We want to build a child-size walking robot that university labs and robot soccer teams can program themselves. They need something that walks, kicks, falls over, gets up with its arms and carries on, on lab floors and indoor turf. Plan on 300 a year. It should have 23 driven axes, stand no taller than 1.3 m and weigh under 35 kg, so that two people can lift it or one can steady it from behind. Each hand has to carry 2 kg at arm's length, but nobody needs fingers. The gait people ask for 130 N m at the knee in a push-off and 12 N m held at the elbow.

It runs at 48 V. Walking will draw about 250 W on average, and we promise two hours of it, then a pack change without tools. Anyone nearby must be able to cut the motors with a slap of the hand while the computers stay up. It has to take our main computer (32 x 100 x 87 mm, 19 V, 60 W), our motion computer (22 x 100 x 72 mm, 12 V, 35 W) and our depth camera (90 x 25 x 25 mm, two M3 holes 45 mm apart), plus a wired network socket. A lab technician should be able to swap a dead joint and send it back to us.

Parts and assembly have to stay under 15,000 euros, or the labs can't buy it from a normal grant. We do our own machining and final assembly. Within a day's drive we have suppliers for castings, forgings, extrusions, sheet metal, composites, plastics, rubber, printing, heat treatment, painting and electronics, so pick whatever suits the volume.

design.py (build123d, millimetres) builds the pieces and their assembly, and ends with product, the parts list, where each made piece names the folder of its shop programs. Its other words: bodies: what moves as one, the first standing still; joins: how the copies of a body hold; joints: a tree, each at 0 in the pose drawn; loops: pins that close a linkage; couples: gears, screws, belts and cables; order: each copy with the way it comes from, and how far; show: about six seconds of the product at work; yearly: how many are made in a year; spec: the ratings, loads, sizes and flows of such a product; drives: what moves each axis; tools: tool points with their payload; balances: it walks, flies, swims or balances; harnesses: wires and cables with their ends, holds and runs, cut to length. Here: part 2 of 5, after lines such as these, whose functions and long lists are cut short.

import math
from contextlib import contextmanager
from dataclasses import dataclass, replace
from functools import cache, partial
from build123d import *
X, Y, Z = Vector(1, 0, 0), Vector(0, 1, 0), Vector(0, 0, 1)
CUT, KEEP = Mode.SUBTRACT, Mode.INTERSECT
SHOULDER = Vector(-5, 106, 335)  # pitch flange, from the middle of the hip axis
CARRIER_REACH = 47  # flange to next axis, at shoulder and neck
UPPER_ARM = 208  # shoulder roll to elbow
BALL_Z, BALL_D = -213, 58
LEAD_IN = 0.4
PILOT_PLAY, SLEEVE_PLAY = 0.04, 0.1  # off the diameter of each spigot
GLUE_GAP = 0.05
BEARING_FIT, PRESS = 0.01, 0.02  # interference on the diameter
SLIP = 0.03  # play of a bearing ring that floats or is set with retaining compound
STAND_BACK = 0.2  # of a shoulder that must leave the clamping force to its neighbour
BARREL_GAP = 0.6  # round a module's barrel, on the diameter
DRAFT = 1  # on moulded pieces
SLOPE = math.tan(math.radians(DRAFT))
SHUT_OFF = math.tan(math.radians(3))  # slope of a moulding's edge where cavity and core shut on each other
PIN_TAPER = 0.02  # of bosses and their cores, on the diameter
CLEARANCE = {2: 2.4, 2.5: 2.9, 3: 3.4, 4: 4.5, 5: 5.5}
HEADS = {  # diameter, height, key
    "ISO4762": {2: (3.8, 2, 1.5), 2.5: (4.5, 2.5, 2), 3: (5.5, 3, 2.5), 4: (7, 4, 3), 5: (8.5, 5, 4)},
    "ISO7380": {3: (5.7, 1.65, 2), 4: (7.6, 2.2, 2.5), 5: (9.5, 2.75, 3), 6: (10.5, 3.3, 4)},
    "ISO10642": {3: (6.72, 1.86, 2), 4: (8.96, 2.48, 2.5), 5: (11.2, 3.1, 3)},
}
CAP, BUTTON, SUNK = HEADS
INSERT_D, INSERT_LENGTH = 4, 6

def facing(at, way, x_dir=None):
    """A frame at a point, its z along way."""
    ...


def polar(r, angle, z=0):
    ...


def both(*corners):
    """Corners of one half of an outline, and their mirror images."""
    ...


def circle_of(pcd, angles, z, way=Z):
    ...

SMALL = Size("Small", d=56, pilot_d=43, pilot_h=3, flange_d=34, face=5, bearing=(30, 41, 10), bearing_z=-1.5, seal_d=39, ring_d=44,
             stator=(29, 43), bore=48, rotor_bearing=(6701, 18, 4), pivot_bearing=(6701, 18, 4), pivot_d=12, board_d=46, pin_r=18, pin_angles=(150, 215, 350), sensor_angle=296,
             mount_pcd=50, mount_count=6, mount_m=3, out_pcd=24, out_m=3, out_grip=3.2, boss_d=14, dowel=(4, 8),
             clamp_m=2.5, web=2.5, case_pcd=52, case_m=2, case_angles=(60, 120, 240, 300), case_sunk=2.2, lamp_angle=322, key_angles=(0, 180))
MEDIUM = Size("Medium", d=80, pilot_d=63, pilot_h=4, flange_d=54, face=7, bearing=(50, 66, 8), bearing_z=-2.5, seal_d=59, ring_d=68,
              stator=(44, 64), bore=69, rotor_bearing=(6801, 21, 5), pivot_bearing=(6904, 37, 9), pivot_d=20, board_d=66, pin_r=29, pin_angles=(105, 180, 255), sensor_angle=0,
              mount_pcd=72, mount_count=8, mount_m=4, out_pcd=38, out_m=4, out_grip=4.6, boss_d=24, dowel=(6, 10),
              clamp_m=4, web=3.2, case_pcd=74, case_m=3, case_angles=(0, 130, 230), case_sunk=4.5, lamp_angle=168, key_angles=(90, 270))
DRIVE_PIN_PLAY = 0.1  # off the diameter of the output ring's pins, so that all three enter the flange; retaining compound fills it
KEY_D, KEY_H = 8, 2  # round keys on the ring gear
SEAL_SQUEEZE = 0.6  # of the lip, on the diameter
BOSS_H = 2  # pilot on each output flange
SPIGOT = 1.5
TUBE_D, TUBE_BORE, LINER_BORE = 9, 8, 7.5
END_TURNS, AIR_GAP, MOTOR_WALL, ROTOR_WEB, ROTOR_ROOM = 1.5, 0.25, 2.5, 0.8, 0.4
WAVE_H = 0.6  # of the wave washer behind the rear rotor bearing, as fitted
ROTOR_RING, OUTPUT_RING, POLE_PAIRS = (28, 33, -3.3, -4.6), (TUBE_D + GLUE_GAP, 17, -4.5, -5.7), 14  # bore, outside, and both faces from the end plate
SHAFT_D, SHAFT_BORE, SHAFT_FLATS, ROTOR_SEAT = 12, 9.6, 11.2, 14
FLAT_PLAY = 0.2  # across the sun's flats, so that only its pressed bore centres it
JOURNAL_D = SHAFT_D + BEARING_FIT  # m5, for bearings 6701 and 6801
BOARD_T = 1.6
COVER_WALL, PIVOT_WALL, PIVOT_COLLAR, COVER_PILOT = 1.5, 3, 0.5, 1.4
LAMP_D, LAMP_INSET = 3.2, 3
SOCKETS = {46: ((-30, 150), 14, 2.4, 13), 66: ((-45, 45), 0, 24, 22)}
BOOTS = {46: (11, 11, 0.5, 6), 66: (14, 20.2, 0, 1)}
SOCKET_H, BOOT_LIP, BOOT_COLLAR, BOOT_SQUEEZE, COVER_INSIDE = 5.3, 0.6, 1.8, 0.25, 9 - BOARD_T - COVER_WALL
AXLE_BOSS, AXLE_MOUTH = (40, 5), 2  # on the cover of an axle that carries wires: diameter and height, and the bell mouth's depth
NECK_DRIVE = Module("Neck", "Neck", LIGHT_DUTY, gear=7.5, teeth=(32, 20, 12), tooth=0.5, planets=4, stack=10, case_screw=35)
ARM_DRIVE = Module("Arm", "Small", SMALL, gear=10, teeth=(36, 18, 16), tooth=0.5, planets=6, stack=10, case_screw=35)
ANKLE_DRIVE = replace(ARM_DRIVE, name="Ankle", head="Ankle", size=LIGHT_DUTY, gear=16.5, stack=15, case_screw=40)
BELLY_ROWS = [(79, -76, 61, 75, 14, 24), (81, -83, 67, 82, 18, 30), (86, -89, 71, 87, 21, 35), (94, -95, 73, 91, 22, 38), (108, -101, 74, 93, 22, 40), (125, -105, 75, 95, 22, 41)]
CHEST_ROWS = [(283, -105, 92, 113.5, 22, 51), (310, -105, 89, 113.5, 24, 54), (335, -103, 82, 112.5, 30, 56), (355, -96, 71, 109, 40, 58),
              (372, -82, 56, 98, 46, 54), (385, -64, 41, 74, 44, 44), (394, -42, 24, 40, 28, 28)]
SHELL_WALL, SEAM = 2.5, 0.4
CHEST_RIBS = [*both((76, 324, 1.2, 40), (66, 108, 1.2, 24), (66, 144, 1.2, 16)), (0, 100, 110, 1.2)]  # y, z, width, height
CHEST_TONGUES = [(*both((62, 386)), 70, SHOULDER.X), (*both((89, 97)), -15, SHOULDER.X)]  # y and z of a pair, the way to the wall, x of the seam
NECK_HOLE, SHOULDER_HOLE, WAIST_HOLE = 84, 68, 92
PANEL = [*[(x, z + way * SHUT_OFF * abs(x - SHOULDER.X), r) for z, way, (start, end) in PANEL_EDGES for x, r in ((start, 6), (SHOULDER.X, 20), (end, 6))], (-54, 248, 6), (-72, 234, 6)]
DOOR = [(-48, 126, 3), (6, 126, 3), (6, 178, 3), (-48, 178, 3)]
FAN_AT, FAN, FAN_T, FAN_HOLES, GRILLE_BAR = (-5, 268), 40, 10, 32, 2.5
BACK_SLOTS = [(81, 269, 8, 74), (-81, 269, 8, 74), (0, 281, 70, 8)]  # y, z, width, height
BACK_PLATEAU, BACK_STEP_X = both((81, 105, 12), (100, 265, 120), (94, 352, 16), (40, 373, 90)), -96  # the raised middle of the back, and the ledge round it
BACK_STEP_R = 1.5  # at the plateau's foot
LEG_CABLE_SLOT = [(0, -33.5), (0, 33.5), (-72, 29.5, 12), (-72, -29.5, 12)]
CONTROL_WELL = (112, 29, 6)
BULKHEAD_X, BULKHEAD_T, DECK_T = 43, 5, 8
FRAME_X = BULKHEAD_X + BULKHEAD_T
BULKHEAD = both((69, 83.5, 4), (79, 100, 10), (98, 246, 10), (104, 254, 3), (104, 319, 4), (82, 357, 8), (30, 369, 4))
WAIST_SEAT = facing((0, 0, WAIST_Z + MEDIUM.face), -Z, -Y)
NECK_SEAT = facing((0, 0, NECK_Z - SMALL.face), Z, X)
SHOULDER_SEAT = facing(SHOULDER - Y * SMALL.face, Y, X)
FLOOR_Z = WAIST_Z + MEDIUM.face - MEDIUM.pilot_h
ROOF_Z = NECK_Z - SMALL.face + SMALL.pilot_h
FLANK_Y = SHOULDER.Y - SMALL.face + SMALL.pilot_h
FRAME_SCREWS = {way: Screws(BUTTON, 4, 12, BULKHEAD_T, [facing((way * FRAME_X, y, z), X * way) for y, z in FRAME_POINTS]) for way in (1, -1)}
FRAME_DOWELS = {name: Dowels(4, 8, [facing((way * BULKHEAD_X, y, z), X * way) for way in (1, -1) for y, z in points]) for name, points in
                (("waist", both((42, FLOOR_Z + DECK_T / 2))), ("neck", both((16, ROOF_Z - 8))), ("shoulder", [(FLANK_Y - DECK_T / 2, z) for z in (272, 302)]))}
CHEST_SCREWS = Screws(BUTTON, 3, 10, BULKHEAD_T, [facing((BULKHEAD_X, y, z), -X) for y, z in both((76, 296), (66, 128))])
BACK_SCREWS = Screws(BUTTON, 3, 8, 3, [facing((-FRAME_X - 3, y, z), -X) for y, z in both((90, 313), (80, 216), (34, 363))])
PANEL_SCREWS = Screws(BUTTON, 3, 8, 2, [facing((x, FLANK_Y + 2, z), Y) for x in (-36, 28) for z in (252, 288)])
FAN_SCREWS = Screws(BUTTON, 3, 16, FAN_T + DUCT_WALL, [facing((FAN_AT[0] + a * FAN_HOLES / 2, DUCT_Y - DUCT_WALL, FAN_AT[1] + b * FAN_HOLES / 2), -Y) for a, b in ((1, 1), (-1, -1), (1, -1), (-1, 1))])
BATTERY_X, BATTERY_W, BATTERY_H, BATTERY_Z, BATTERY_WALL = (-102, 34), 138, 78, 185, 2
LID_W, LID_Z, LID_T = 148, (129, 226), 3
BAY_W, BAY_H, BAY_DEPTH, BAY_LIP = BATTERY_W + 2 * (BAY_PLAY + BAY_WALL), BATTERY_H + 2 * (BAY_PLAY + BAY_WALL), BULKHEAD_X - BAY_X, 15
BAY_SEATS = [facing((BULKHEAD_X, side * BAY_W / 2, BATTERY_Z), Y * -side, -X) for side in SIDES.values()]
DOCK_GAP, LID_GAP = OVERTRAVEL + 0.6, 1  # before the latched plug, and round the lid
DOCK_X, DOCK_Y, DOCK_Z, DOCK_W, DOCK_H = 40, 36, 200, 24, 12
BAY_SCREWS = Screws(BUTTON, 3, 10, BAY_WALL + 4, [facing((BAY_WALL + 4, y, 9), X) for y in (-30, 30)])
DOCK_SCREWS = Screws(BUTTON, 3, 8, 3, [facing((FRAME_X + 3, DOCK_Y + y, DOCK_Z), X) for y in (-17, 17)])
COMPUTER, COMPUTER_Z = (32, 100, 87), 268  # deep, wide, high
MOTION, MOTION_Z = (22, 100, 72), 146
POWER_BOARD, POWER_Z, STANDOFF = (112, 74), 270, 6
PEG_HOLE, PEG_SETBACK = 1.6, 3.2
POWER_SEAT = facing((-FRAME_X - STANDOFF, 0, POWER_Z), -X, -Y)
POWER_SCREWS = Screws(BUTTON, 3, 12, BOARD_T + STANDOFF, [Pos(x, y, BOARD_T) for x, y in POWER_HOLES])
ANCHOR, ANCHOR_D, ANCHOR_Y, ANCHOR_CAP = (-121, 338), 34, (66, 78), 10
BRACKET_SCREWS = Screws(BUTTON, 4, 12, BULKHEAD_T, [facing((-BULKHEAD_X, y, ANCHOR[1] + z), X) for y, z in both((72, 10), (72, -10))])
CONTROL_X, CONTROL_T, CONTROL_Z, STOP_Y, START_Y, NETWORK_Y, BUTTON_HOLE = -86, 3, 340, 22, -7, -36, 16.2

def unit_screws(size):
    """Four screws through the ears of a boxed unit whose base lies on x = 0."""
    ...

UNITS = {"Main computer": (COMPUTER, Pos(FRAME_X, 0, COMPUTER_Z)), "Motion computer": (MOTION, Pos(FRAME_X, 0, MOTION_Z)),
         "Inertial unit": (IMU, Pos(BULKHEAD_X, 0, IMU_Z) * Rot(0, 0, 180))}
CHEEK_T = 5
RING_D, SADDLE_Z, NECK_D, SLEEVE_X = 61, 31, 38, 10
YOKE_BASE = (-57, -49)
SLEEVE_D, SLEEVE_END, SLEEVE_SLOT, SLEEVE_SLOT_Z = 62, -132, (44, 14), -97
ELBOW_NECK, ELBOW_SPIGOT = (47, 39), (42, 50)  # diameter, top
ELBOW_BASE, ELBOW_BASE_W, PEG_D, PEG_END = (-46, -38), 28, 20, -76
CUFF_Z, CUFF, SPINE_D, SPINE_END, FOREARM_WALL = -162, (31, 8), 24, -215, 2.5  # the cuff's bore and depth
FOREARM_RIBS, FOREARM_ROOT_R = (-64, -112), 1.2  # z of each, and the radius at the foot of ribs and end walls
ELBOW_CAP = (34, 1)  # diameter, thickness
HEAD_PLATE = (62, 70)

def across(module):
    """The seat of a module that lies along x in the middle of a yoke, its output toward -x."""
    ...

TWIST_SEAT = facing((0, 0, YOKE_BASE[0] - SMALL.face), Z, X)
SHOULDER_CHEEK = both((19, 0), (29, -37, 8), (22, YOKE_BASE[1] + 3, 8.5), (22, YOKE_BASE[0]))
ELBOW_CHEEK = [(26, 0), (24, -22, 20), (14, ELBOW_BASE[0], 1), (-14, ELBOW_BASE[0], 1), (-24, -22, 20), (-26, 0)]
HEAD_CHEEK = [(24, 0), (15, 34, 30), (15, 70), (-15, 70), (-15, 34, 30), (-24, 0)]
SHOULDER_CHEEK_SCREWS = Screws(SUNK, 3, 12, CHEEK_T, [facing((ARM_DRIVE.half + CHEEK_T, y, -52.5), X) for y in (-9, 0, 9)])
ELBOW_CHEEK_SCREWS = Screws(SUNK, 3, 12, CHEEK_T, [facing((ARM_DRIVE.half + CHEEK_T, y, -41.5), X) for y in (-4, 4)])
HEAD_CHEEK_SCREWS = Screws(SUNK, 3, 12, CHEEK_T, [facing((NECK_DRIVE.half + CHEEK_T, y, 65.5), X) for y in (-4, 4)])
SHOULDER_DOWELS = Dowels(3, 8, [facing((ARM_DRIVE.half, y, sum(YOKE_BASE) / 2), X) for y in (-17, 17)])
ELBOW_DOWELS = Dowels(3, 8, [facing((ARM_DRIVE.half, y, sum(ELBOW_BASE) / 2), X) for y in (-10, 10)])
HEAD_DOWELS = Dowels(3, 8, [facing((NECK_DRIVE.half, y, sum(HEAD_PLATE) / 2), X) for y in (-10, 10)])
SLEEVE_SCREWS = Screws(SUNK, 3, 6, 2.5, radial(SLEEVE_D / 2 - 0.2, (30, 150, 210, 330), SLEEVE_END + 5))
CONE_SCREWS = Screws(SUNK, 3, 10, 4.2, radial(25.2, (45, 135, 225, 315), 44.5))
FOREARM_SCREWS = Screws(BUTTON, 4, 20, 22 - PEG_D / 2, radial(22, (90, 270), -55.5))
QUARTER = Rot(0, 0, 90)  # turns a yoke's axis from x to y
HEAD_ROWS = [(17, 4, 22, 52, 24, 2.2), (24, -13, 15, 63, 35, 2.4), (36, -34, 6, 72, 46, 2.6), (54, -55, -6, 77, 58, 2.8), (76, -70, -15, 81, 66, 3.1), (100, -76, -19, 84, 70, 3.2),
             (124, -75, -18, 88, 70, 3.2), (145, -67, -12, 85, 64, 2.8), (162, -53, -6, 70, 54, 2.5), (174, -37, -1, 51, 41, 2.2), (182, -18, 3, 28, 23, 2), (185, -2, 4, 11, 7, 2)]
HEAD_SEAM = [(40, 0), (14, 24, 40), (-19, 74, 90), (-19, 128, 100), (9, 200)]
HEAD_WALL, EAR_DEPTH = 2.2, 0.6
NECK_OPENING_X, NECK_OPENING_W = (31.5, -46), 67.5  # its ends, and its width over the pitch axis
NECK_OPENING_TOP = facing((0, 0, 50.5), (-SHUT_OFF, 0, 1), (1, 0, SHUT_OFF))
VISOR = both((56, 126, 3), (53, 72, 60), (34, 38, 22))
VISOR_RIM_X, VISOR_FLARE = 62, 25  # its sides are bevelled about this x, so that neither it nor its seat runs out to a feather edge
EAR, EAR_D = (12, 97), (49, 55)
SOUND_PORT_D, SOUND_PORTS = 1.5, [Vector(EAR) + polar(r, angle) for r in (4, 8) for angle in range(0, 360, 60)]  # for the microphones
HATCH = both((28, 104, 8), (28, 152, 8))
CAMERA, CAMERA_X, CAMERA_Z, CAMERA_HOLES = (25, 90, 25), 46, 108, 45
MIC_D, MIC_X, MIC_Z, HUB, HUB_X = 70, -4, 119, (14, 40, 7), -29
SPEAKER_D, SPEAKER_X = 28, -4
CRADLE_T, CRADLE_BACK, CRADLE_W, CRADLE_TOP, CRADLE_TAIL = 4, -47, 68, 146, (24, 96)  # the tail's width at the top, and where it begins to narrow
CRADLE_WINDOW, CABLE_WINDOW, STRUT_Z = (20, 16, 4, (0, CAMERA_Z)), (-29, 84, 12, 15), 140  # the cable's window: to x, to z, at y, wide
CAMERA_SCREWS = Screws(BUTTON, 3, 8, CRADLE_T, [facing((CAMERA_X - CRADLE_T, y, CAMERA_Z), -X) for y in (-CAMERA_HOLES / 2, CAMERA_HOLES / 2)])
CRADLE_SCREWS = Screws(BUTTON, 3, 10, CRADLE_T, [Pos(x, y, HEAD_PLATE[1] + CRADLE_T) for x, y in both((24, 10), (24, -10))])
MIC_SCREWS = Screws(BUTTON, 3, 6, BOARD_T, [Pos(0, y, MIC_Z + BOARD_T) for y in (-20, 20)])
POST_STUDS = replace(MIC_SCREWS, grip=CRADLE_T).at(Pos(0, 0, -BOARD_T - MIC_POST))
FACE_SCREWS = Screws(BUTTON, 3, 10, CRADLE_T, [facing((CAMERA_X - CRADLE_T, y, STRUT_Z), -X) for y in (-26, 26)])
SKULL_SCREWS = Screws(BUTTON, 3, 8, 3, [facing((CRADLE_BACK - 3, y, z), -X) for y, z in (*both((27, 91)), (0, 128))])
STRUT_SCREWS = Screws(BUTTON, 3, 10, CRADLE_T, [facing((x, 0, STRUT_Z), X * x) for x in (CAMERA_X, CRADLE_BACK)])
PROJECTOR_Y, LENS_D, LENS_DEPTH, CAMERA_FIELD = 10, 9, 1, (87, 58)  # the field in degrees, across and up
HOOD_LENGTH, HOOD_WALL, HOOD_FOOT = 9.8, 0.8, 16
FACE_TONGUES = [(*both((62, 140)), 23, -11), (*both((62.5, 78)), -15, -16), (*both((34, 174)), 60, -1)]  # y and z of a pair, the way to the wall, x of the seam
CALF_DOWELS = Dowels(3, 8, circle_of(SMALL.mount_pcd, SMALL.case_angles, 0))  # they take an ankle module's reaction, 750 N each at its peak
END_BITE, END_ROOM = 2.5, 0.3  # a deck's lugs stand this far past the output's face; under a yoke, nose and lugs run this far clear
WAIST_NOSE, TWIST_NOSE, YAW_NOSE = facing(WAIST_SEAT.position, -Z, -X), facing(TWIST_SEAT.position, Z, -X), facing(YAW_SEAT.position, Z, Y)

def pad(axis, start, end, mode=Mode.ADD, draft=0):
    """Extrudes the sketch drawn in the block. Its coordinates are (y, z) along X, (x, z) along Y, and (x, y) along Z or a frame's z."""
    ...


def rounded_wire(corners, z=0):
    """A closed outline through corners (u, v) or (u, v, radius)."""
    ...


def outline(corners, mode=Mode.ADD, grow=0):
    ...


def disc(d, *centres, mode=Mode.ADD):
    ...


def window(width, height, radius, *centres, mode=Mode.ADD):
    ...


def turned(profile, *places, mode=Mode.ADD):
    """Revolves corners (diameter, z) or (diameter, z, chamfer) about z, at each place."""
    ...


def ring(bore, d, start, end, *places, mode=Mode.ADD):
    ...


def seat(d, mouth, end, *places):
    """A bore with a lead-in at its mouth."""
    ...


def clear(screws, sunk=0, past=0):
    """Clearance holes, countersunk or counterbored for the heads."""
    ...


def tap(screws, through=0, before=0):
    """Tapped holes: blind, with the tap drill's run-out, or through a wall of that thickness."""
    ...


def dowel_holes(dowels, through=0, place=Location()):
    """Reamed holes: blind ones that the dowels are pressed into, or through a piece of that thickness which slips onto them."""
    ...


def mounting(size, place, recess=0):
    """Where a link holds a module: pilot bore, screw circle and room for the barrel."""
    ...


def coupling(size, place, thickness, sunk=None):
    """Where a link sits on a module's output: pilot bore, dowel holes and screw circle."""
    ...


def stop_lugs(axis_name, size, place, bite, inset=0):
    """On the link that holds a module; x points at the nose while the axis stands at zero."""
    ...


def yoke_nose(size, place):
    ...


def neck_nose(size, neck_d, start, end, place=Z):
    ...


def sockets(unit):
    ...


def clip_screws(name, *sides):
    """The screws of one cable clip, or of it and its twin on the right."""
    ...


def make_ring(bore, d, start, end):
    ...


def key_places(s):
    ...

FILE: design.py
def make_gear_case(module):
    """Holds the seal, and the crossed rollers, which the keyed ring gear clamps against its lip; the link is screwed to its face."""
    s = module.size
    pilot, race, shoulder = s.pilot_d - SLEEVE_PLAY, s.bearing[1] + SLIP, s.gear_z + STAND_BACK
    with BuildPart() as part:
        turned([(s.seal_d, s.pilot_h, LEAD_IN), (pilot, s.pilot_h, LEAD_IN), (pilot, 0), (s.d, 0), (s.d, module.split_z, LEAD_IN), (s.ring_d, module.split_z, LEAD_IN),
                (s.ring_d, shoulder), (race, shoulder, LEAD_IN), (race, s.bearing_z), (s.seal_d, s.bearing_z)])
        ring(0, KEY_D, shoulder, module.split_z, *key_places(s), mode=CUT)
        tap(s.mount)
        tap(replace(module.case, length=module.case.grip + 6.5))
        if module is ANKLE_DRIVE:
            dowel_holes(CALF_DOWELS)
    return part.part


def make_ring_gear(module):
    """The fixed ring, its teeth undrawn; its plain front half reaches past the output ring to the crossed rollers."""
    s = module.size
    with BuildPart() as part:
        ring(0, s.ring_d - SLIP, s.gear_z, module.gear_z)
        ring(0, KEY_D - PILOT_PLAY, s.gear_z, module.gear_z, *key_places(s))
        ring(0, module.rings[0] * module.tooth, s.gear_z, module.gear_z, mode=CUT)
        ring(0, s.bearing[1] - 1.6, s.gear_z, module.step_z - 0.2, mode=CUT)
    return part.part


def make_seal(s):
    """Drawn free: its lip presses on the flange and its rim in the gear case."""
    rim, heel, back = s.seal_d + 0.2, s.flange_d + 0.6, max(s.bearing_z, 0)
    with BuildPart() as part:
        turned([(rim, back), (rim, s.pilot_h), (heel, s.pilot_h), (s.flange_d - SEAL_SQUEEZE, (back + s.pilot_h) / 2), (heel, back)])
    return part.part


def make_output_flange(s):
    boss, journal, top, end = s.boss_d - PILOT_PLAY, s.bearing[0] + BEARING_FIT, s.face + BOSS_H, s.gear_z + STAND_BACK
    with BuildPart() as part:
        turned([(TUBE_BORE, top, 1), (boss, top, LEAD_IN), (boss, s.face), (s.flange_d, s.face, LEAD_IN), (s.flange_d, s.bearing_z, LEAD_IN), (journal, s.bearing_z),
                (journal, end, LEAD_IN), (TUBE_D + GLUE_GAP, end, LEAD_IN), (TUBE_D + GLUE_GAP, s.face - 2), (TUBE_BORE, s.face - 2)])
        tap(s.output, through=s.face - s.gear_z)
        clear(s.clamp, sunk=s.face - s.gear_z - s.clamp.grip)
        ring(0, s.dowel[0] - PRESS, s.face, s.gear_z, *s.dowels, mode=CUT)
    return part.part


def make_motor_case(module):
    """Its spigot backs the ring gear, and its hub takes the front rotor bearing, which locates the rotor."""
    s, front, rear = module.size, module.gear_z, module.plate_z - SPIGOT
    _, race, width = s.rotor_bearing
    spigot, hub_z = s.ring_d - PILOT_PLAY, front - 1 - width
    with BuildPart() as part:
        turned([(race - 2, front), (spigot, front, LEAD_IN), (spigot, module.split_z), (s.d, module.split_z, LEAD_IN), (s.d, rear, LEAD_IN), (s.bore, rear, LEAD_IN),
                (s.bore, hub_z), (race + SLIP, hub_z, LEAD_IN), (race + SLIP, front - 1), (race - 2, front - 1)])
        ring(race + 4, s.bore, front - MOTOR_WALL, hub_z, mode=CUT)  # room for the rotor
        clear(module.case)
    return part.part


def make_end_plate(s):
    """Carries the stator on its boss, the floating rear rotor bearing and the drive board; z = 0 is the face of its spigot."""
    _, race, width = s.rotor_bearing
    spigot, ledge, rear = s.bore - PILOT_PLAY, -7, -7 - BOARD_T
    boss, shoulder, floor = s.stator[0] - GLUE_GAP, END_TURNS + ROTOR_ROOM, width - 1 + WAVE_H
    with BuildPart() as part:
        turned([(race + SLIP, floor, LEAD_IN), (s.stator[0] - 3, floor), (s.stator[0] - 3, shoulder + 8), (boss, shoulder + 8, LEAD_IN), (boss, shoulder), (s.stator[0] + 2, shoulder),
                (s.stator[0] + 2, 0), (spigot, 0, LEAD_IN), (spigot, -SPIGOT), (s.d, -SPIGOT, LEAD_IN), (s.d, rear, LEAD_IN), (s.board_d + 2, rear, 0.3), (s.board_d + 2, ledge),
                (s.board_d - 2, ledge), (s.board_d - 2, -3.2), (s.board_d - 6, -2), (race - 2, -2), (race - 2, -1), (race + SLIP, -1)])
        ring(0, CLEARANCE[s.case_m], 0, rear, *circle_of(s.case_pcd, s.case_angles, 0), mode=CUT)
        ring(0, 2.4, 0, ledge, *[Pos(p.X, -p.Y) for p in s.phase_pins + s.sensor_pins], mode=CUT)
    return part.part


def make_wave_washer(s):
    """Preloads both rotor bearings; drawn with flat crests"""
    race, t, press = s.rotor_bearing[1], 0.2, 0.1
    with BuildPart() as part:
        ring(race - 2.6, race - 0.3, (WAVE_H - t) / 2, (WAVE_H + t) / 2)
        for first, crest in ((0, -press), (60, WAVE_H + press)):
            with pad(Z, WAVE_H / 2, crest):
                with PolarLocations(race / 2 - 0.7, 3, first):
                    Rectangle(0.8, 2)
    return part.part


def make_module_cover(s, kind):
    """Its pilot centres it in the end plate; the plugs lie in its two channels. A pivot cover carries the yoke's support bearing, an axle cover a cable clip. z = 0 is its rim."""
    inside, journal, hole = COVER_INSIDE, s.pivot_d + BEARING_FIT, TUBE_BORE + 0.5
    back, room = inside + (PIVOT_WALL if kind == "pivot" else COVER_WALL), s.board_d - 2
    collar, end, top = back + PIVOT_COLLAR, back + PIVOT_COLLAR + s.pivot_bearing[2], back + AXLE_BOSS[1]
    middle = {"rear": [(0, back), (0, inside)],
              "pivot": [(s.pivot_d + 2, back), (s.pivot_d + 2, collar), (journal, collar), (journal, end, LEAD_IN), (0, end), (0, inside)],
              "axle": [(AXLE_BOSS[0], back), (AXLE_BOSS[0], top, 1), (hole, top, AXLE_MOUTH), (hole, inside, LEAD_IN)]}[kind]
    angles, offset, mouth, width = SOCKETS[s.board_d]
    pilot, head_z, notch = s.board_d + 2 - PILOT_PLAY, inside + COVER_WALL - s.case_sunk, HEADS[CAP][s.case_m][0] + 0.8
    with BuildPart() as part:
        turned([(room, inside), (room, STAND_BACK), (s.board_d + 0.3, STAND_BACK), (s.board_d + 0.3, -COVER_PILOT), (pilot, -COVER_PILOT), (pilot, 0),
                (s.d, 0, LEAD_IN), (s.d, back, LEAD_IN), *middle])
        for angle in angles:
            with pad(Rot(0, 0, angle), -COVER_PILOT, top, CUT):
                window(60, width, 2.5, (mouth - BOOTS[s.board_d][3] + 30, offset))
        for angle in s.case_angles:  # the screw heads lie in notches of the rim
            with pad(Rot(0, 0, angle), head_z, back, CUT):
                disc(notch, (s.case_pcd / 2, 0))
                window(10, notch, 0, (s.case_pcd / 2 + 5, 0))
        ring(0, CLEARANCE[s.case_m], 0, head_z, *circle_of(s.case_pcd, s.case_angles, 0), mode=CUT)
        ring(0, LAMP_D, room / 2 - 1, s.d / 2 + 1, facing((0, 0, 3), polar(1, s.lamp_angle)), mode=CUT)
        if kind == "axle":
            tap(clip_screws("axle"), through=top - inside)
    return part.part


def make_socket_boot(s, blind):
    """Walls a plug's channel off from the board; a blind one also shuts a spare socket. Drawn free: the cover presses it down. z = 0 is the board's face."""
    (angles, offset, mouth, width), (socket_w, plug_w, floor, bare) = SOCKETS[s.board_d], BOOTS[s.board_d]
    start, top = mouth - bare, COVER_INSIDE + BOOT_SQUEEZE
    with BuildPart() as part:
        for wide, d in ((width + 2 * BOOT_LIP, s.board_d - 2.2), (width, s.board_d + 4)):  # under the cover, and through its rim
            with pad(Z, 0, top):
                window(60, wide, 1, (start - BOOT_COLLAR + 30, offset))
                disc(d, mode=KEEP)
        with pad(Z, 0, SOCKET_H, CUT):
            window(30, socket_w + 0.1, 0, (mouth + 0.1 - 15, offset))
        with pad(Z, SOCKET_H, top, CUT):
            window(bare + 0.1, socket_w + 0.1, 0, (start + (bare + 0.1) / 2, offset))
        if floor:  # room for the solder joint of the phase pin that lies under the second plug
            ring(0, 2.8, 0, 1.4, Pos(polar(s.pin_r, s.pin_angles[1] - angles[1])), mode=CUT)
        if not blind:
            with pad(Z, floor, top, CUT):
                window(60, plug_w + 0.1, 0, (mouth - 0.1 + 30, offset))
    return part.part


def make_axle_plug():
    """Shuts a hollow axle that carries no wires; z = 0 is the top of the output's pilot"""
    d = TUBE_BORE + 4 * PRESS
    with BuildPart() as part:
        turned([(0, 0), (TUBE_BORE + 2, 0), (d, -1), (d, -3.8, LEAD_IN), (d - 2, -3.8), (d - 2, -1), (0, -1)])
    return part.part


def make_rotor_shaft(module, stock=0):
    """Two flats drive the sun; stock is what the journals have before they are ground."""
    journal, ((rear, second), (first, front)) = JOURNAL_D + stock, module.journals
    with BuildPart() as part:
        turned([(SHAFT_BORE, front), (journal, front, LEAD_IN + stock / 2), (journal, first), (ROTOR_SEAT, first, 0.3), (ROTOR_SEAT, second, 0.3), (journal, second),
                (journal, rear, LEAD_IN + stock / 2), (SHAFT_BORE, rear)])
        with pad(Z, front, module.gear_z, CUT):
            window(4, SHAFT_D, 0, *both((SHAFT_FLATS / 2 + 2, 0)))
    return part.part


def make_encoder_tube(module):
    """Brings the output's angle back to the board, and keeps a cable in the axle off the spinning shaft."""
    return make_ring(TUBE_BORE, TUBE_D, module.size.face - 2, module.plate_z - 9)


def make_liner(module):
    """Lines the hollow axle, so that the cable meets no metal edge at either end."""
    top, end, d = module.size.face + BOSS_H, module.rear_z - AXLE_BOSS[1] + AXLE_MOUTH, TUBE_BORE - GLUE_GAP
    with BuildPart() as part:
        turned([(LINER_BORE, end), (d, end), (d, top - 1), (d + 2, top), (LINER_BORE + 2, top), (LINER_BORE, top - 1)])
    return part.part


def make_stator(module):
    """Laminations, end turns, three phase pins and the two of its thermistor; z = 0 is the front of the stack."""
    s, rear, tips = module.size, -module.stack, module.cover_z - module.stator_z - 1
    bore, d = s.stator
    with BuildPart() as part:
        turned([(bore + 3, END_TURNS, 0.4), (d - 2, END_TURNS, 0.4), (d - 2, 0), (d, 0), (d, rear), (d - 2, rear), (d - 2, rear - END_TURNS, 0.4),
                (bore + 3, rear - END_TURNS, 0.4), (bore + 3, rear), (bore, rear), (bore, 0), (bore + 3, 0)])
        for pin_d, pins in ((1.3, s.phase_pins), (0.6, s.sensor_pins)):
            ring(0, pin_d, rear - 1, tips, *[Pos(p.X, -p.Y) for p in pins])
    return part.part


def make_magnet_rotor(module):
    """A steel cup with 28 magnets in its rim; its web dips round the front bearing to the hub."""
    s, rear, bore = module.size, -module.stack, ROTOR_SEAT + GLUE_GAP
    d, magnets, neck = s.bore - 0.6, s.stator[1] + 2 * AIR_GAP, s.rotor_bearing[1] + 4 + 2 * ROTOR_ROOM
    web, ((_, second), (first, _)) = END_TURNS + ROTOR_ROOM, module.journals
    hub, hub_end = first - ROTOR_ROOM - module.stator_z, second + ROTOR_ROOM - module.stator_z
    with BuildPart() as part:
        turned([(d, rear), (d, web + ROTOR_WEB, 0.6), (neck, web + ROTOR_WEB), (neck, hub), (bore, hub), (bore, hub_end), (ROTOR_SEAT + 3, hub_end), (ROTOR_SEAT + 3, hub - 1.5),
                (neck + 2, hub - 1.5), (neck + 2, web), (d - 2, web), (d - 2, 0), (magnets, 0), (magnets, rear)])
    return part.part


def make_sun(module):
    """Its teeth end short of the planets' second step, which runs round a plain hub."""
    top, rear, bore = module.journals[1][1], module.gear_z + 0.5, SHAFT_D - PRESS
    pitch_d, end = module.teeth[0] * module.tooth, module.step_z - 0.4
    hub = pitch_d - 3 * module.tooth
    with BuildPart() as part:
        turned([(0, rear), (pitch_d, rear), (pitch_d, end), (hub, end), (hub, top), (0, top)])
        with pad(Z, top, rear, CUT):
            disc(bore)
            window(SHAFT_FLATS + FLAT_PLAY, bore + 1, 0, mode=KEEP)
        ring(bore, ROTOR_SEAT, rear, module.gear_z - 1)
    return part.part


def make_output_ring(module):
    """The reducer's second ring, with its tapped web and three drive pins. The stepped planets run in a floating cage; they are drawn with it, without teeth"""
    s = module.size
    sun, first, second = (teeth * module.tooth for teeth in module.teeth)
    d, pitch_d, web, step = s.bearing[1] - 2, module.rings[1] * module.tooth, s.gear_z - s.web, module.step_z
    pin = s.dowel[0] - DRIVE_PIN_PLAY
    with BuildPart() as part:
        turned([(TUBE_D + 2, s.gear_z), (s.bearing[0] + 4, s.gear_z), (s.bearing[0] + 4, s.gear_z - 0.4), (d, s.gear_z - 0.4), (d, step), (pitch_d, step), (pitch_d, web), (TUBE_D + 2, web)])
        turned([(0, web - 0.4), (second + 0.3, web - 0.4), (second + 0.3, step - 0.2), (first - 0.3, step - 0.2), (first - 0.3, module.gear_z + 0.3), (0, module.gear_z + 0.3)],
               *circle_of(sun + first, range(0, 360, 360 // module.planets), 0))
        turned([(0, s.gear_z), (pin, s.gear_z), (pin, s.dowel_z - 0.5, LEAD_IN), (0, s.dowel_z - 0.5)], *s.dowels)
        tap(s.clamp, through=s.web)
    return part.part


def make_rotor_encoder_ring():
    """Its aluminium hub reaches round the output's ring."""
    bore, d, back, face = ROTOR_RING
    with BuildPart() as part:
        turned([(SHAFT_D + GLUE_GAP, WAVE_H - 1), (13.8, WAVE_H - 1), (13.8, -2.4), (d, -2.4), (d, face), (bore, face), (bore, back), (15, back), (15, -3.8), (SHAFT_D + GLUE_GAP, -3.8)])
    return part.part


def make_drive_board(s):
    with BuildPart() as part:
        with pad(Z, 0, BOARD_T):
            disc(s.board_d)
            disc(TUBE_D + 1, mode=CUT)
            disc(1.5, *s.phase_pins, mode=CUT)
            disc(0.8, *s.sensor_pins, mode=CUT)
            if s.d == SMALL.d:  # the sockets' pegs
                angles, offset, mouth, _ = SOCKETS[s.board_d]
                disc(PEG_HOLE, *[polar(mouth - PEG_SETBACK, a) + polar(offset + v, a + 90) for a in angles for v in (-3.75, 3.75)], mode=CUT)
    return part.part


def make_light_pipe(s):
    """Held by three crush ribs; its mitred end lies over the board's lamp."""
    stem, end = LAMP_D - 0.1, (s.board_d - s.d) / 2 - LAMP_INSET - 1.5
    ribs = [corner for z in (-3.5, -2.3, -1.1) for corner in ((stem, z - 0.6), (LAMP_D + 0.09, z - 0.2), (LAMP_D + 0.09, z), (stem, z))]
    with BuildPart() as part:
        turned([(0, end), (stem, end), *ribs, (stem, 0), (4.4, 0), (4.4, 0.2), (0, 0.2)])
        with pad(Y, -2, 2, CUT):
            outline([(-2, end - 0.6), (2, end - 0.6), (2, end + 3.4)])
    return part.part


# ================================================================ arms and neck
def saddle_outline(neck):
    outline(both((neck / 2 + 1.5, SADDLE_Z), (29, 9)))


def saddle(module, neck):
    """Ring and saddle that hold a small module across a neck which rises along z."""
    face = across(module).position.X
    with pad(X, face - SMALL.pilot_h, face):
        disc(RING_D)
        saddle_outline(neck)
    with pad(X, face, neck / 2 + 0.5):
        saddle_outline(neck)
        window(60, 29, 0, mode=CUT)


def sleeve(neck):
    with pad(X, across(ARM_DRIVE).position.X, SLEEVE_X):
        disc(RING_D)
        saddle_outline(neck)


def make_carrier(module):
    """Sits on a shoulder pitch or neck yaw output and holds the next module; the wires are clipped to the floor of its hollow neck and leave by a slot."""
    floor = CARRIER_REACH - CHEEK_T
    with BuildPart() as part:
        saddle(module, NECK_D)
        if module is ARM_DRIVE:  # a sleeve stiffens the ring against a fall on the arm; the driver passes its notch
            sleeve(NECK_D)
            with pad(X, -16, SLEEVE_X, CUT):
                window(32, 20, 0, (0, -RING_D / 2))
        ring(0, NECK_D, SADDLE_Z, CARRIER_REACH)
        neck_nose(SMALL, NECK_D, floor, CARRIER_REACH)
        mounting(SMALL, across(module), recess=60)
        with pad(Z, 0, floor, CUT):
            disc(32)
            window(20, 17, 0, (20, 2))
        coupling(SMALL, facing((0, 0, CARRIER_REACH + SMALL.face), -Z, -X), CHEEK_T)
        tap(clip_screws("carrier"), through=CHEEK_T)
    return part.part


def make_idler_cheek(module, shape, screws, dowels):
    """Closes a yoke opposite the output and takes its support bearing."""
    _, race, width = SMALL.pivot_bearing
    with BuildPart() as part:
        with pad(X, module.half, module.half + CHEEK_T):
            disc(2 * shape[0][0])
            outline(shape)
            disc(race - 2, mode=CUT)
        seat(race + GLUE_GAP, module.half, module.half + width + STAND_BACK, facing((0, 0, 0), X))
        clear(screws)
        dowel_holes(dowels, CHEEK_T)
    return part.part


def output_cheek(module, shape):
    with pad(X, -module.half - CHEEK_T, -module.half):
        disc(2 * shape[0][0])
        outline(shape)
    coupling(SMALL, across(module), CHEEK_T)


def make_shoulder_yoke():
    half = ARM_DRIVE.half
    with BuildPart() as part:
        output_cheek(ARM_DRIVE, SHOULDER_CHEEK)
        with pad(Z, *YOKE_BASE):
            outline([(-half, -22), (0, -33, 31), (half, -22), (half, 22), (0, 33, 31), (-half, 22)])
        yoke_nose(SMALL, TWIST_NOSE)
        coupling(SMALL, TWIST_SEAT, YOKE_BASE[1] - YOKE_BASE[0])
        with pad(X, -half - CHEEK_T, -half, CUT):
            disc(CLEARANCE[3], *both((9, -28)))
        tap(SHOULDER_CHEEK_SCREWS)
        tap(clip_screws("shoulder"), through=YOKE_BASE[1] - YOKE_BASE[0])
        dowel_holes(SHOULDER_DOWELS)
    return part.part


def make_arm_sleeve():
    """Holds the twist module, which is cooled through six windows."""
    face, bore = TWIST_SEAT.position.Z, SMALL.d + BARREL_GAP
    with BuildPart() as part:
        turned([(0, face + SMALL.pilot_h), (SLEEVE_D, face + SMALL.pilot_h), (SLEEVE_D, SLEEVE_END), (bore, SLEEVE_END, LEAD_IN), (bore, face), (0, face)])
        stop_lugs("arm twist", SMALL, TWIST_NOSE, -END_ROOM)
        mounting(SMALL, TWIST_SEAT)
        for angle in range(0, 360, 60):
            with pad(facing((0, 0, SLEEVE_SLOT_Z), polar(1, angle), Z), 20, SLEEVE_D, CUT):
                window(*SLEEVE_SLOT, 4.5)
        clear(SLEEVE_SCREWS, sunk=0.2, past=0.5)
    return part.part


def make_arm_cone():
    spigot, top, end = SMALL.d + BARREL_GAP - SLEEVE_PLAY, SLEEVE_END + 10, ELBOW_NECK[1] - UPPER_ARM
    with BuildPart() as part:
        turned([(47, top, 1.5), (spigot, top, LEAD_IN), (spigot, SLEEVE_END), (65, SLEEVE_END, LEAD_IN), (65, SLEEVE_END - 3), (61, SLEEVE_END - 14), (51, end + 9.5),
                (51, end, LEAD_IN), (ELBOW_SPIGOT[0], end, LEAD_IN), (ELBOW_SPIGOT[0], end + 12), (47, SLEEVE_END - 14)])
        tap(SLEEVE_SCREWS, through=6, before=0.5)
        clear(CONE_SCREWS.at(Pos(0, 0, -UPPER_ARM)), sunk=0.3, past=0.5)
    return part.part


def make_elbow_carrier():
    spigot = ELBOW_SPIGOT[0] - PILOT_PLAY
    with BuildPart() as part:
        saddle(ARM_DRIVE, ELBOW_NECK[0])
        sleeve(ELBOW_NECK[0])
        turned([(0, SADDLE_Z), (ELBOW_NECK[0], SADDLE_Z), (ELBOW_NECK[0], ELBOW_NECK[1]), (spigot, ELBOW_NECK[1]), (spigot, ELBOW_SPIGOT[1], LEAD_IN), (0, ELBOW_SPIGOT[1])])
        mounting(SMALL, across(ARM_DRIVE), recess=60)
        ring(0, 30, 20, ELBOW_SPIGOT[1], mode=CUT)
        with pad(X, 6, 30, CUT):  # the cable's way to the socket
            window(12, 20, 3.5, (0, ELBOW_NECK[1] - 12))
        tap(CONE_SCREWS, through=7, before=0.5)
    return part.part


def make_elbow_yoke():
    peg = PEG_D - PILOT_PLAY
    with BuildPart() as part:
        output_cheek(ARM_DRIVE, ELBOW_CHEEK)
        with pad(Z, *ELBOW_BASE):
            window(2 * ARM_DRIVE.half, ELBOW_BASE_W - 1, 0)
        turned([(0, ELBOW_BASE[0]), (peg, ELBOW_BASE[0]), (peg, PEG_END, LEAD_IN), (0, PEG_END)])
        tap(ELBOW_CHEEK_SCREWS)
        dowel_holes(ELBOW_DOWELS)
        tap(FOREARM_SCREWS, through=PEG_D / 2, before=0.5)
    return part.part


def make_elbow_cap():
    """Closes the idler over its bearing."""
    with BuildPart() as part:
        with pad(Z, 0, ELBOW_CAP[1]):
            disc(ELBOW_CAP[0])
    return part.part


def make_forearm_spine():
    """Leads a landing on the hand to the elbow's peg"""
    with BuildPart() as part:
        ring(PEG_D, SPINE_D, ELBOW_BASE[0], SPINE_END)
        clear(FOREARM_SCREWS, past=1)
    return part.part


def forearm_body(wall):
    """Round, with a scallop for the screw, and a spigot for the hand's cuff."""
    top, spigot, end = ELBOW_BASE[0], CUFF[0] / 2, CUFF_Z - CUFF[1] + 1
    with BuildPart(mode=Mode.PRIVATE) as body:
        with BuildSketch(Plane.XZ):
            with BuildLine():
                Polyline((0, end - 5), (0, top + 2), (23, top + 2))
                RadiusArc((23, top + 2), (28 - wall, top - 3 + wall), 5 - wall)
                Spline((28 - wall, top - 3 + wall), (28.4 - wall, -66), (28.5 - wall, -86), (26.5 - wall, -108), (23 - wall, -132), (20 - wall, CUFF_Z + 1.5 + wall))
                Polyline((20 - wall, CUFF_Z + 1.5 + wall), (spigot - wall, CUFF_Z + wall), (spigot - wall, end - 5), (0, end - 5))
            make_face()
        revolve(axis=Axis.Z)
        with pad(X, -30, 30, KEEP):
            outline([(-30, end - 0.5 + wall), (30, end + 0.5 + wall), (30 - wall, -77 - wall / 3), (22 - wall, -63 - wall / 3, 10 + wall), (22 - wall, top - 0.4 - wall), (-30, top + 0.5 - wall)])
    return body.part


def forearm_rim(mode=CUT, grow=0):
    with pad(Z, 0, -300, mode):
        window(200, 100, 0, (0, grow - 50))
    ring(0, SPINE_D + 0.1 + 2 * grow, 0, SPINE_END, mode=mode)


def make_forearm_shell():
    """Two of these close round the spine."""
    with BuildPart() as hollow:
        add(forearm_body(FOREARM_WALL))
        split(bisect_by=Plane.XZ.offset(2), keep=Keep.BOTTOM)
        with pad(Y, -2, 30, CUT, draft=-DRAFT / 2):
            window(60, 1.4, 0.5, *[(0, z) for z in FOREARM_RIBS])
        floors = [face for face in hollow.faces() if abs(face.normal_at().Z) > 0.99]
        fillet([edge for face in floors for edge in face.edges() if edge.center().Y > 0], FOREARM_ROOT_R)
    with BuildPart() as part:
        add(forearm_body(0))
        add(hollow.part, mode=CUT)
        turned([(0, -1), (8.6, -1), (8.2, -12), (0, -12)], FOREARM_SCREWS.seats[0])
        forearm_rim()
        clear(FOREARM_SCREWS, past=1)
    return part.part


def make_hand_ball():
    """Rubber ball with its cuff, bonded on the spine; the cuff keeps the shells shut."""
    r, (bore, depth) = BALL_D / 2, CUFF
    shoulder = (r * math.sin(math.radians(48)), BALL_Z + r * math.cos(math.radians(48)))
    with BuildPart() as part:
        with BuildSketch(Plane.XZ):
            with BuildLine():
                Polyline((0, BALL_Z - r), (0, CUFF_Z), (20.5, CUFF_Z))
                ThreePointArc((20.5, CUFF_Z), (22.5, CUFF_Z - 5), (21.5, CUFF_Z - 10))
                ThreePointArc((21.5, CUFF_Z - 10), (19, CUFF_Z - 22), shoulder)
                ThreePointArc(shoulder, (r, BALL_Z), (0, BALL_Z - r))
            make_face()
        revolve(axis=Axis.Z)
        turned([(0, CUFF_Z), (bore + 0.1, CUFF_Z), (bore + 0.1, CUFF_Z - depth), (SPINE_D + 0.1, CUFF_Z - depth), (SPINE_D + 0.1, SPINE_END), (0, SPINE_END)], mode=CUT)
    return part.part


# ================================================================ head
@cache
def head_body(wall=0):
    """The head's outer body, or the one that lies a wall's thickness inside it."""
    low, high, sections = HEAD_ROWS[0][0], HEAD_ROWS[-1][0], []
    centre, half = Vector(6.5, 0, (low + high) / 2), (82.5, 70, (high - low) / 2)
    for z, back, seam, front, width, fullness in HEAD_ROWS:
        points = []
        for angle in range(0, 360, 15):
            way = polar(1, angle + 180)
            n, length = (fullness, front - seam) if way.X > 0 else (2, seam - back)
            way *= (abs(way.X) ** n + abs(way.Y) ** n) ** (-1 / n)
            p = Vector(seam + length * way.X, (width - 2 * SLOPE * length * abs(way.X)) * way.Y, z + 1.5 * SLOPE * length * way.X * (z == low)) - centre
            points.append(centre + Vector(*(v * (1 - wall / h) for v, h in zip(p, half))))
        sections.append(Wire([Edge.make_spline(points, periodic=True, parameters=list(range(len(points) + 1)))]))
    return Solid.make_loft(sections)


def head_parting(way, mode=CUT, grow=0):
    """All that lies behind the face's (way 1) or before the skull's (-1) rim, and the opening for the neck."""
    with pad(Y, -120, 120, mode):
        outline(([(x + way * (SEAM / 2 + grow), *rest) for x, *rest in HEAD_SEAM] + [(9, 230), (-way * 140, 230), (-way * 140, -30), (40, -30)])[::way])
    flank = [(x, NECK_OPENING_W / 2 - way * SHUT_OFF * x, 3) for x in NECK_OPENING_X]
    with pad(NECK_OPENING_TOP, -80, grow, mode):
        outline(flank + [(x, -y, r) for x, y, r in reversed(flank)], grow=grow)


def head_shell(way):
    add(head_body())
    add(head_body(HEAD_WALL), mode=CUT)
    head_parting(way)


def bosses(screws, reach, body):
    """Cored bosses for inserts, from their seats out to a shell's wall; body gives the solid at a depth under its skin."""
    tip, end = -screws.grip, -screws.grip - reach
    with BuildPart(mode=Mode.PRIVATE) as posts:
        turned([(0, tip), (8, tip), (8 + PIN_TAPER * reach, end), (0, end)], *screws.seats)
        add(body(1), mode=KEEP)
    with BuildPart(mode=Mode.PRIVATE) as cores:
        turned([(0, tip), (INSERT_D + 0.03, tip), (INSERT_D + 0.03 - PIN_TAPER * reach, end), (0, end)], *screws.seats)
        add(body(2), mode=KEEP)
    add(posts.part)
    add(cores.part, mode=CUT)


def wells(screws, reach, body):
    """Wells that lead screws from a shell's skin down to their seats."""
    bore = HEADS[screws.standard][screws.d][0] + 0.6
    with BuildPart(mode=Mode.PRIVATE) as posts:
        turned([(0, -screws.grip), (bore + 3.4, -screws.grip), (bore + 3.5 + PIN_TAPER * reach, reach), (0, reach)], *screws.seats)
        add(body, mode=KEEP)
    add(posts.part)
    turned([(0, reach), (bore + PIN_TAPER * reach, reach), (bore, 0), (CLEARANCE[screws.d], 0), (CLEARANCE[screws.d], -screws.grip), (0, -screws.grip)], *screws.seats, mode=CUT)


def tongues(pairs, body, wall):
    """Ribs inside a front shell that reach over the seam, under the rear shell's rim, and keep the two in line."""
    for left, right, angle, seam in pairs:
        with BuildPart(mode=Mode.PRIVATE) as ribs:
            with pad(X, seam - 6, seam + 70, draft=-DRAFT / 2):
                for (y, z), turn in ((left, angle), (right, 180 - angle)):
                    with Locations(Pos(y, z) * Rot(0, 0, turn)):
                        window(12, 1.2, 0.4, (3, 0))
            add(body(1), mode=KEEP)
            with BuildPart(mode=Mode.PRIVATE) as rim:
                with pad(X, seam - 7, seam + 2):
                    window(400, 900, 0)
                add(body(wall + 0.15), mode=CUT)
            add(rim.part, mode=CUT)
        add(ribs.part)


def visor_body(grow):
    """What the visor's outline bounds: drafted above and below, and flared at the sides."""
    with BuildPart(mode=Mode.PRIVATE) as body:
        for x in (40, 100):
            flare = (x - VISOR_RIM_X) * math.tan(math.radians(VISOR_FLARE))
            with BuildSketch(Plane.YZ.offset(x)):
                outline([(y + flare * math.copysign(1, y), z, r) for y, z, r in VISOR], grow=grow + SLOPE * (x - 100))
        loft(ruled=True)
    return body.part

def make_face_shell():
    with BuildPart() as ledge:  # the visor is bonded on it
        add(visor_body(5))
        add(head_body(HEAD_WALL - 0.5), mode=KEEP)
        add(head_body(HEAD_WALL + 1.3), mode=CUT)
        add(visor_body(-1.5), mode=CUT)
    with BuildPart() as ears:
        with pad(Y, -80, 80):
            disc(EAR_D[1] + 0.4, EAR)
            disc(EAR_D[0] - 0.4, EAR, mode=CUT)
        add(head_body(EAR_DEPTH), mode=CUT)
    with BuildPart() as part:
        head_shell(1)
        add(visor_body(1.2), mode=CUT)
        add(ledge.part)
        add(ears.part, mode=CUT)
        bosses(FACE_SCREWS, 45, head_body)
        tongues(FACE_TONGUES, head_body, HEAD_WALL)
        with pad(Y, -80, 80, CUT):
            disc(SOUND_PORT_D, *SOUND_PORTS)
    return part.part


def make_skull_shell():
    with BuildPart() as hatch:  # the service hatch is a moulded line and does not open
        with pad(X, -100, -30):
            outline(HATCH, grow=0.5)
            outline(HATCH, CUT, grow=-0.5)
        add(head_body(EAR_DEPTH), mode=CUT)
    with BuildPart() as part:
        head_shell(-1)
        add(hatch.part, mode=CUT)
        wells(SKULL_SCREWS, 40, head_body(1))
    return part.part


def make_visor():
    with BuildPart() as part:
        add(head_body())
        add(head_body(HEAD_WALL - 0.6), mode=CUT)
        add(visor_body(0.8), mode=KEEP)
    return part.part


def make_ear_ring():
    with BuildPart() as part:
        ring(*EAR_D, 40, 80, facing((EAR[0], 0, EAR[1]), Y))
        add(head_body(-0.7), mode=KEEP)
        add(head_body(EAR_DEPTH - GLUE_GAP), mode=CUT)
    return part.part


def make_head_yoke():
    with BuildPart() as part:
        output_cheek(NECK_DRIVE, HEAD_CHEEK)
        with pad(Z, *HEAD_PLATE):
            outline(both((NECK_DRIVE.half, -14), (NECK_DRIVE.half, 14), (15, 30, 4)) + [(-15, -30, 4), (15, -30, 4)])
            disc(SPEAKER_D - 6, (0, -SPEAKER_X), mode=CUT)
        tap(HEAD_CHEEK_SCREWS)
        dowel_holes(HEAD_DOWELS)
        tap(clip_screws("head").at(QUARTER.inverse()))
        for screws in (CRADLE_SCREWS, POST_STUDS):
            tap(screws.at(QUARTER.inverse()), through=HEAD_PLATE[1] - HEAD_PLATE[0])
    return part.part


def channel(left, right, floor, tops, t):
    """The section of a sheet that is bent up on both sides, with an inner radius of its thickness."""
    outline([(left, tops[0]), (left, floor, 2 * t), (right, floor, 2 * t), (right, tops[1]), (right - t, tops[1]), (right - t, floor + t, t), (left + t, floor + t, t), (left + t, tops[0])])


def make_head_cradle():
    """Bent sheet that carries camera, microphones, speaker and both shells; a strut closes it to a frame"""
    base, (tip, taper), (reach, height, y, wide) = HEAD_PLATE[1], CRADLE_TAIL, CABLE_WINDOW
    with BuildPart() as part:
        with pad(Y, -CRADLE_W / 2, CRADLE_W / 2):
            channel(CRADLE_BACK, CAMERA_X, base, (CRADLE_TOP, CRADLE_TOP), CRADLE_T)
        with pad(X, CRADLE_BACK, reach, CUT):
            outline(both((CRADLE_W / 2, taper), (CRADLE_W / 2, CRADLE_TOP)))
            outline(both((CRADLE_W / 2, taper), (tip / 2, CRADLE_TOP)), CUT)
            window(wide, height - base, 0, (y, (height + base) / 2))
        ring(0, SPEAKER_D - 6, base, base + CRADLE_T, Pos(SPEAKER_X, 0), mode=CUT)
        with pad(X, CAMERA_X - CRADLE_T, CAMERA_X, CUT):
            window(*CRADLE_WINDOW)
        for screws in (CAMERA_SCREWS, CRADLE_SCREWS, FACE_SCREWS, POST_STUDS, STRUT_SCREWS):
            clear(screws)
        tap(SKULL_SCREWS, through=CRADLE_T)
    return part.part


def make_standoff(length, stud):
    """Tapped at the top; at its foot it has a stud, or is tapped too."""
    with BuildPart() as part:
        with pad(Z, 0, length):
            RegularPolygon(2.75, 6, major_radius=False)
        ring(0, 3, 0, -8 if stud else 8, mode=Mode.ADD if stud else CUT)
        ring(0, 3, length - 8, length, mode=CUT)
    return part.part


def make_camera():
    deep, wide, high = CAMERA
    with BuildPart() as part:
        with pad(X, CAMERA_X, CAMERA_X + deep):
            window(wide, high, 12, (0, CAMERA_Z))
        with pad(X, CAMERA_X + deep - LENS_DEPTH, CAMERA_X + deep, CUT):
            disc(LENS_D, *[(y, CAMERA_Z) for y in (-32, -17, PROJECTOR_Y, 33)])
        tap(CAMERA_SCREWS, through=5)
        sockets("Depth camera")
    return part.part


def make_projector_hood():
    """It flares with the projector's whole field, and keeps the visor's reflection out of the lenses"""
    mouth = [2 * (HOOD_LENGTH + LENS_DEPTH) * math.tan(math.radians(angle / 2)) + 0.4 for angle in CAMERA_FIELD]
    with BuildPart() as part:
        with pad(Z, 0, 1):
            window(HOOD_FOOT, HOOD_FOOT, 2)
        for wall, mode in ((HOOD_WALL, Mode.ADD), (0, CUT)):
            for z, (wide, high) in ((0, (LENS_D, LENS_D)), (HOOD_LENGTH, mouth)):
                with BuildSketch(Plane.XY.offset(z)):
                    window(wide + 2 * wall, high + 2 * wall, 0.5 + wall)
            loft(mode=mode)
    return part.part


def make_microphone_array():
    with BuildPart() as part:
        with pad(Z, MIC_Z, MIC_Z + BOARD_T):
            disc(MIC_D, (MIC_X, 0))
        with pad(Z, MIC_Z + BOARD_T, MIC_Z + 3):
            window(4, 3, 0, *[polar(30, a) + X * MIC_X for a in range(0, 360, 60)])
        with pad(Z, MIC_Z - HUB[2], MIC_Z):
            window(HUB[0], HUB[1], 1, (HUB_X, 0))
        sockets("Microphone array")
        clear(MIC_SCREWS)
    return part.part


def make_speaker():
    with BuildPart() as part:
        turned([(0, 3), (SPEAKER_D - 5, 0), (SPEAKER_D, 0), (SPEAKER_D, 3), (16, 6), (16, 10), (0, 10)])
    return part.part


# ================================================================ torso
@cache
def torso_body(way, wall=0):
    """The torso's outer body, or the one that lies a wall's thickness inside it. It is drafted toward the front (way 1) or the back (-1)."""
    low, high = BELLY_ROWS[0][0], CHEST_ROWS[-1][0]

    def section(z, back, front, half, rear_r, front_r):
        lift = wall * (max(0, 1 - (z - low) / 20) - max(0, 1 - (high - z) / 70))
        ends = [(x - SHOULDER.X, half - wall - way * SLOPE * (x - SHOULDER.X), r - wall) for x, r in ((back + wall, rear_r), (front - wall, front_r))]
        return Pos(SHOULDER.X, 0, z + lift) * Rot(0, way * DRAFT * (2 * z - low - high) / (high - low), 0) * rounded_wire([(x, -y, r) for x, y, r in ends] + ends[::-1])

    belly, waist, chest = (Solid.make_loft([section(*row) for row in rows], ruled=len(rows) == 2) for rows in (BELLY_ROWS, [BELLY_ROWS[-1], CHEST_ROWS[0]], CHEST_ROWS))
    with BuildPart(mode=Mode.PRIVATE) as ledge:
        with pad(X, BACK_STEP_X + wall, -110):
            window(300, 900, 0)
        with pad(X, BACK_STEP_X + wall, -110, CUT, draft=3 * DRAFT):
            outline(BACK_PLATEAU, grow=-wall)
        fillet(ledge.faces().sort_by(Axis.X)[-1].inner_wires()[0].edges(), BACK_STEP_R + wall)
    body = belly.fuse(waist, chest)
    return body - ledge.part if way < 0 else body


def torso_notches(way, mode=CUT, grow=0):
    """The openings along the seam: side panels, shoulders, neck, waist and, behind, the leg cables."""
    with pad(Y, -150, 150, mode):
        outline(PANEL, grow=SEAM + grow)
        disc(SHOULDER_HOLE + 2 * grow, (SHOULDER.X, SHOULDER.Z))
    with pad(Z, 360, 430, mode):
        disc(NECK_HOLE + 2 * grow, (SHOULDER.X, 0))
    with pad(Z, 40, 92, mode):
        disc(WAIST_HOLE + 2 * grow, (SHOULDER.X, 0))
        if way < 0:
            outline(LEG_CABLE_SLOT, grow=grow)


def torso_shell(way):
    add(torso_body(way))
    add(torso_body(way, SHELL_WALL), mode=CUT)
    with pad(X, SHOULDER.X + way * SEAM / 2, way * 120, KEEP):
        window(300, 900, 0)
    torso_notches(way)


def make_chest_cover():
    with BuildPart() as ribs:  # they lead a fall on the chest into the bulkhead
        with pad(X, FRAME_X + SEAM, 100, draft=-DRAFT / 2):
            for y, z, width, height in CHEST_RIBS:
                window(width, height, 0.4, (y, z))
        add(torso_body(1, 1), mode=KEEP)
    with BuildPart() as part:
        torso_shell(1)
        add(ribs.part)
        tongues(CHEST_TONGUES, partial(torso_body, 1), SHELL_WALL + 0.2)
        bosses(CHEST_SCREWS, 45, partial(torso_body, 1))
    return part.part


def make_back_cover():
    wide, high, corner = CONTROL_WELL
    with BuildPart() as walls:  # of the well for the controls
        with pad(X, CONTROL_X - 0.3, -110, draft=-DRAFT):
            window(wide + 3.6, high + 3.6, corner + 1.8, (0, CONTROL_Z))
        add(torso_body(-1, 1), mode=KEEP)
    with BuildPart() as crease:  # the plateau's edge runs on over the shoulders as a groove
        for grow, way, mode in ((1.2, -1, Mode.ADD), (-0.6, 1, CUT)):
            with pad(X, -60, -100, mode, draft=way * DRAFT):
                outline(BACK_PLATEAU, grow=grow)
        with pad(X, -60, -100, KEEP):
            window(300, 60, 0, (0, CONTROL_Z + 36))
        add(torso_body(-1, 0.8), mode=CUT)
    with BuildPart() as part:
        torso_shell(-1)
        add(crease.part, mode=CUT)
        add(walls.part)
        wells(BACK_SCREWS, 60, torso_body(-1, 1))
        with pad(X, CONTROL_X, -110, CUT, draft=-DRAFT):
            window(wide, high, corner, (0, CONTROL_Z))
        with pad(X, -100, -110, CUT, draft=-DRAFT):
            window(LID_W + 2 * LID_GAP, LID_Z[1] - LID_Z[0] + 2 * LID_GAP, 4 + LID_GAP, (0, sum(LID_Z) / 2))
            for y, z, width, height in BACK_SLOTS:
                window(width, height, 2.5, (y, z))
        with pad(X, -84, -110, CUT, draft=-DRAFT):
            window(ANCHOR_Y[1] - ANCHOR_Y[0] + 1, ANCHOR_D + 1, 0.5, *both((sum(ANCHOR_Y) / 2, ANCHOR[1])))
    return part.part


def make_side_panel():
    with BuildPart() as door:  # a moulded line: the whole panel comes off instead
        with pad(Y, 80, 130):
            outline(DOOR, grow=0.6)
            outline(DOOR, CUT, grow=-0.6)
        add(torso_body(0, 1.2), mode=CUT)
    with BuildPart() as part:
        with pad(Y, 60, 130):
            outline(PANEL)
            for k, height in zip(range(-2, 3), (22, 38, 46, 38, 22)):  # grille
                window(4, (height - GRILLE_BAR) / 2, 1.9, *[(FAN_AT[0] + 8 * k, FAN_AT[1] + way * (height + GRILLE_BAR) / 4) for way in (1, -1)], mode=CUT)
        add(torso_body(0, 0.5), mode=KEEP)
        add(torso_body(0, 0.5 + SHELL_WALL), mode=CUT)
        add(door.part, mode=CUT)
        wells(PANEL_SCREWS, 12, torso_body(0, 1.2))
    return part.part


def bulkhead_dowel_holes():
    for dowels in FRAME_DOWELS.values():
        dowel_holes(dowels, BULKHEAD_T)
    dowel_holes(FRAME_DOWELS["shoulder"], BULKHEAD_T, Rot(0, 0, 180))


def make_front_bulkhead():
    with BuildPart() as part:
        with pad(X, BULKHEAD_X, FRAME_X):
            outline(BULKHEAD)
            window(26, 59, 6, *both((76, 259.5)), mode=CUT)  # cooling air and cables
            window(128, 34, 8, (0, 334), mode=CUT)
            window(84, 78, 8, (0, MOTION_Z - 2), mode=CUT)
            window(22, 76, 8, *both((35, COMPUTER_Z)), mode=CUT)
            window(56, 26, 8, (-20, 207), mode=CUT)
            window(DOCK_W + 1, DOCK_H + 1, 3.5, (DOCK_Y, DOCK_Z), mode=CUT)
        bulkhead_dowel_holes()
        for screws in (FRAME_SCREWS[1], CHEST_SCREWS):
            clear(screws)
        for screws in (DOCK_SCREWS, *map(BAY_SCREWS.at, BAY_SEATS), *[unit_screws(size).at(place) for size, place in UNITS.values()]):
            tap(screws, through=BULKHEAD_T)
    return part.part


def make_rear_bulkhead():
    with BuildPart() as part:
        with pad(X, -FRAME_X, -BULKHEAD_X):
            outline(BULKHEAD)
            window(BAY_W + 0.8, BAY_H + 0.8, 3.4, (0, BATTERY_Z), mode=CUT)
            window(26, 62, 6, *both((78, 272)), mode=CUT)
            window(116, 40, 8, (0, 332), mode=CUT)
            window(84, 50, 8, (0, POWER_Z), mode=CUT)
            window(104, 32, 8, (0, 117), mode=CUT)
            disc(14, *[(p.position.Y, p.position.Z) for p in CHEST_SCREWS.seats[1:3]], mode=CUT)  # for the driver
        bulkhead_dowel_holes()
        for screws in (FRAME_SCREWS[-1], BRACKET_SCREWS):
            clear(screws)
        for screws in (BACK_SCREWS, POWER_SCREWS.at(POWER_SEAT), clip_screws("neck"), clip_screws("flank", 1, -1), clip_screws("belly", 1, -1)):
            tap(screws, through=BULKHEAD_T)
    return part.part


def make_waist_deck():
    with BuildPart() as part:
        with pad(Z, FLOOR_Z, FLOOR_Z + DECK_T):
            window(2 * BULKHEAD_X, 132, 2)
        stop_lugs("waist", MEDIUM, WAIST_NOSE, END_BITE)
        mounting(MEDIUM, WAIST_SEAT, recess=DECK_T)
        dowel_holes(FRAME_DOWELS["waist"])
        for screws in FRAME_SCREWS.values():
            tap(screws)
    return part.part


def make_neck_deck():
    with BuildPart() as part:
        with pad(Z, ROOF_Z - 12, ROOF_Z):
            window(2 * BULKHEAD_X, 66, 2)
        stop_lugs("neck yaw", SMALL, NECK_SEAT * QUARTER, END_BITE)
        mounting(SMALL, NECK_SEAT, recess=12)
        dowel_holes(FRAME_DOWELS["neck"])
        for screws in FRAME_SCREWS.values():
            tap(screws)
    return part.part


def make_shoulder_plate():
    with BuildPart() as part:
        with pad(Y, FLANK_Y - DECK_T, FLANK_Y):
            outline([(-BULKHEAD_X, 245, 2), (BULKHEAD_X, 245, 2), (BULKHEAD_X, 320, 4), (SHOULDER.X + 20, SHOULDER.Z + 32, 32), (SHOULDER.X - 28, SHOULDER.Z + 32, 30), (-BULKHEAD_X, 320, 4)])
            disc(FAN - 3, FAN_AT, mode=CUT)
        stop_lugs("shoulder pitch", SMALL, SHOULDER_SEAT, END_BITE)
        mounting(SMALL, SHOULDER_SEAT, recess=DECK_T)
        dowel_holes(FRAME_DOWELS["shoulder"])
        for screws in FRAME_SCREWS.values():
            tap(screws)
        for screws in (FAN_SCREWS, PANEL_SCREWS):
            tap(screws, through=DECK_T)
    return part.part
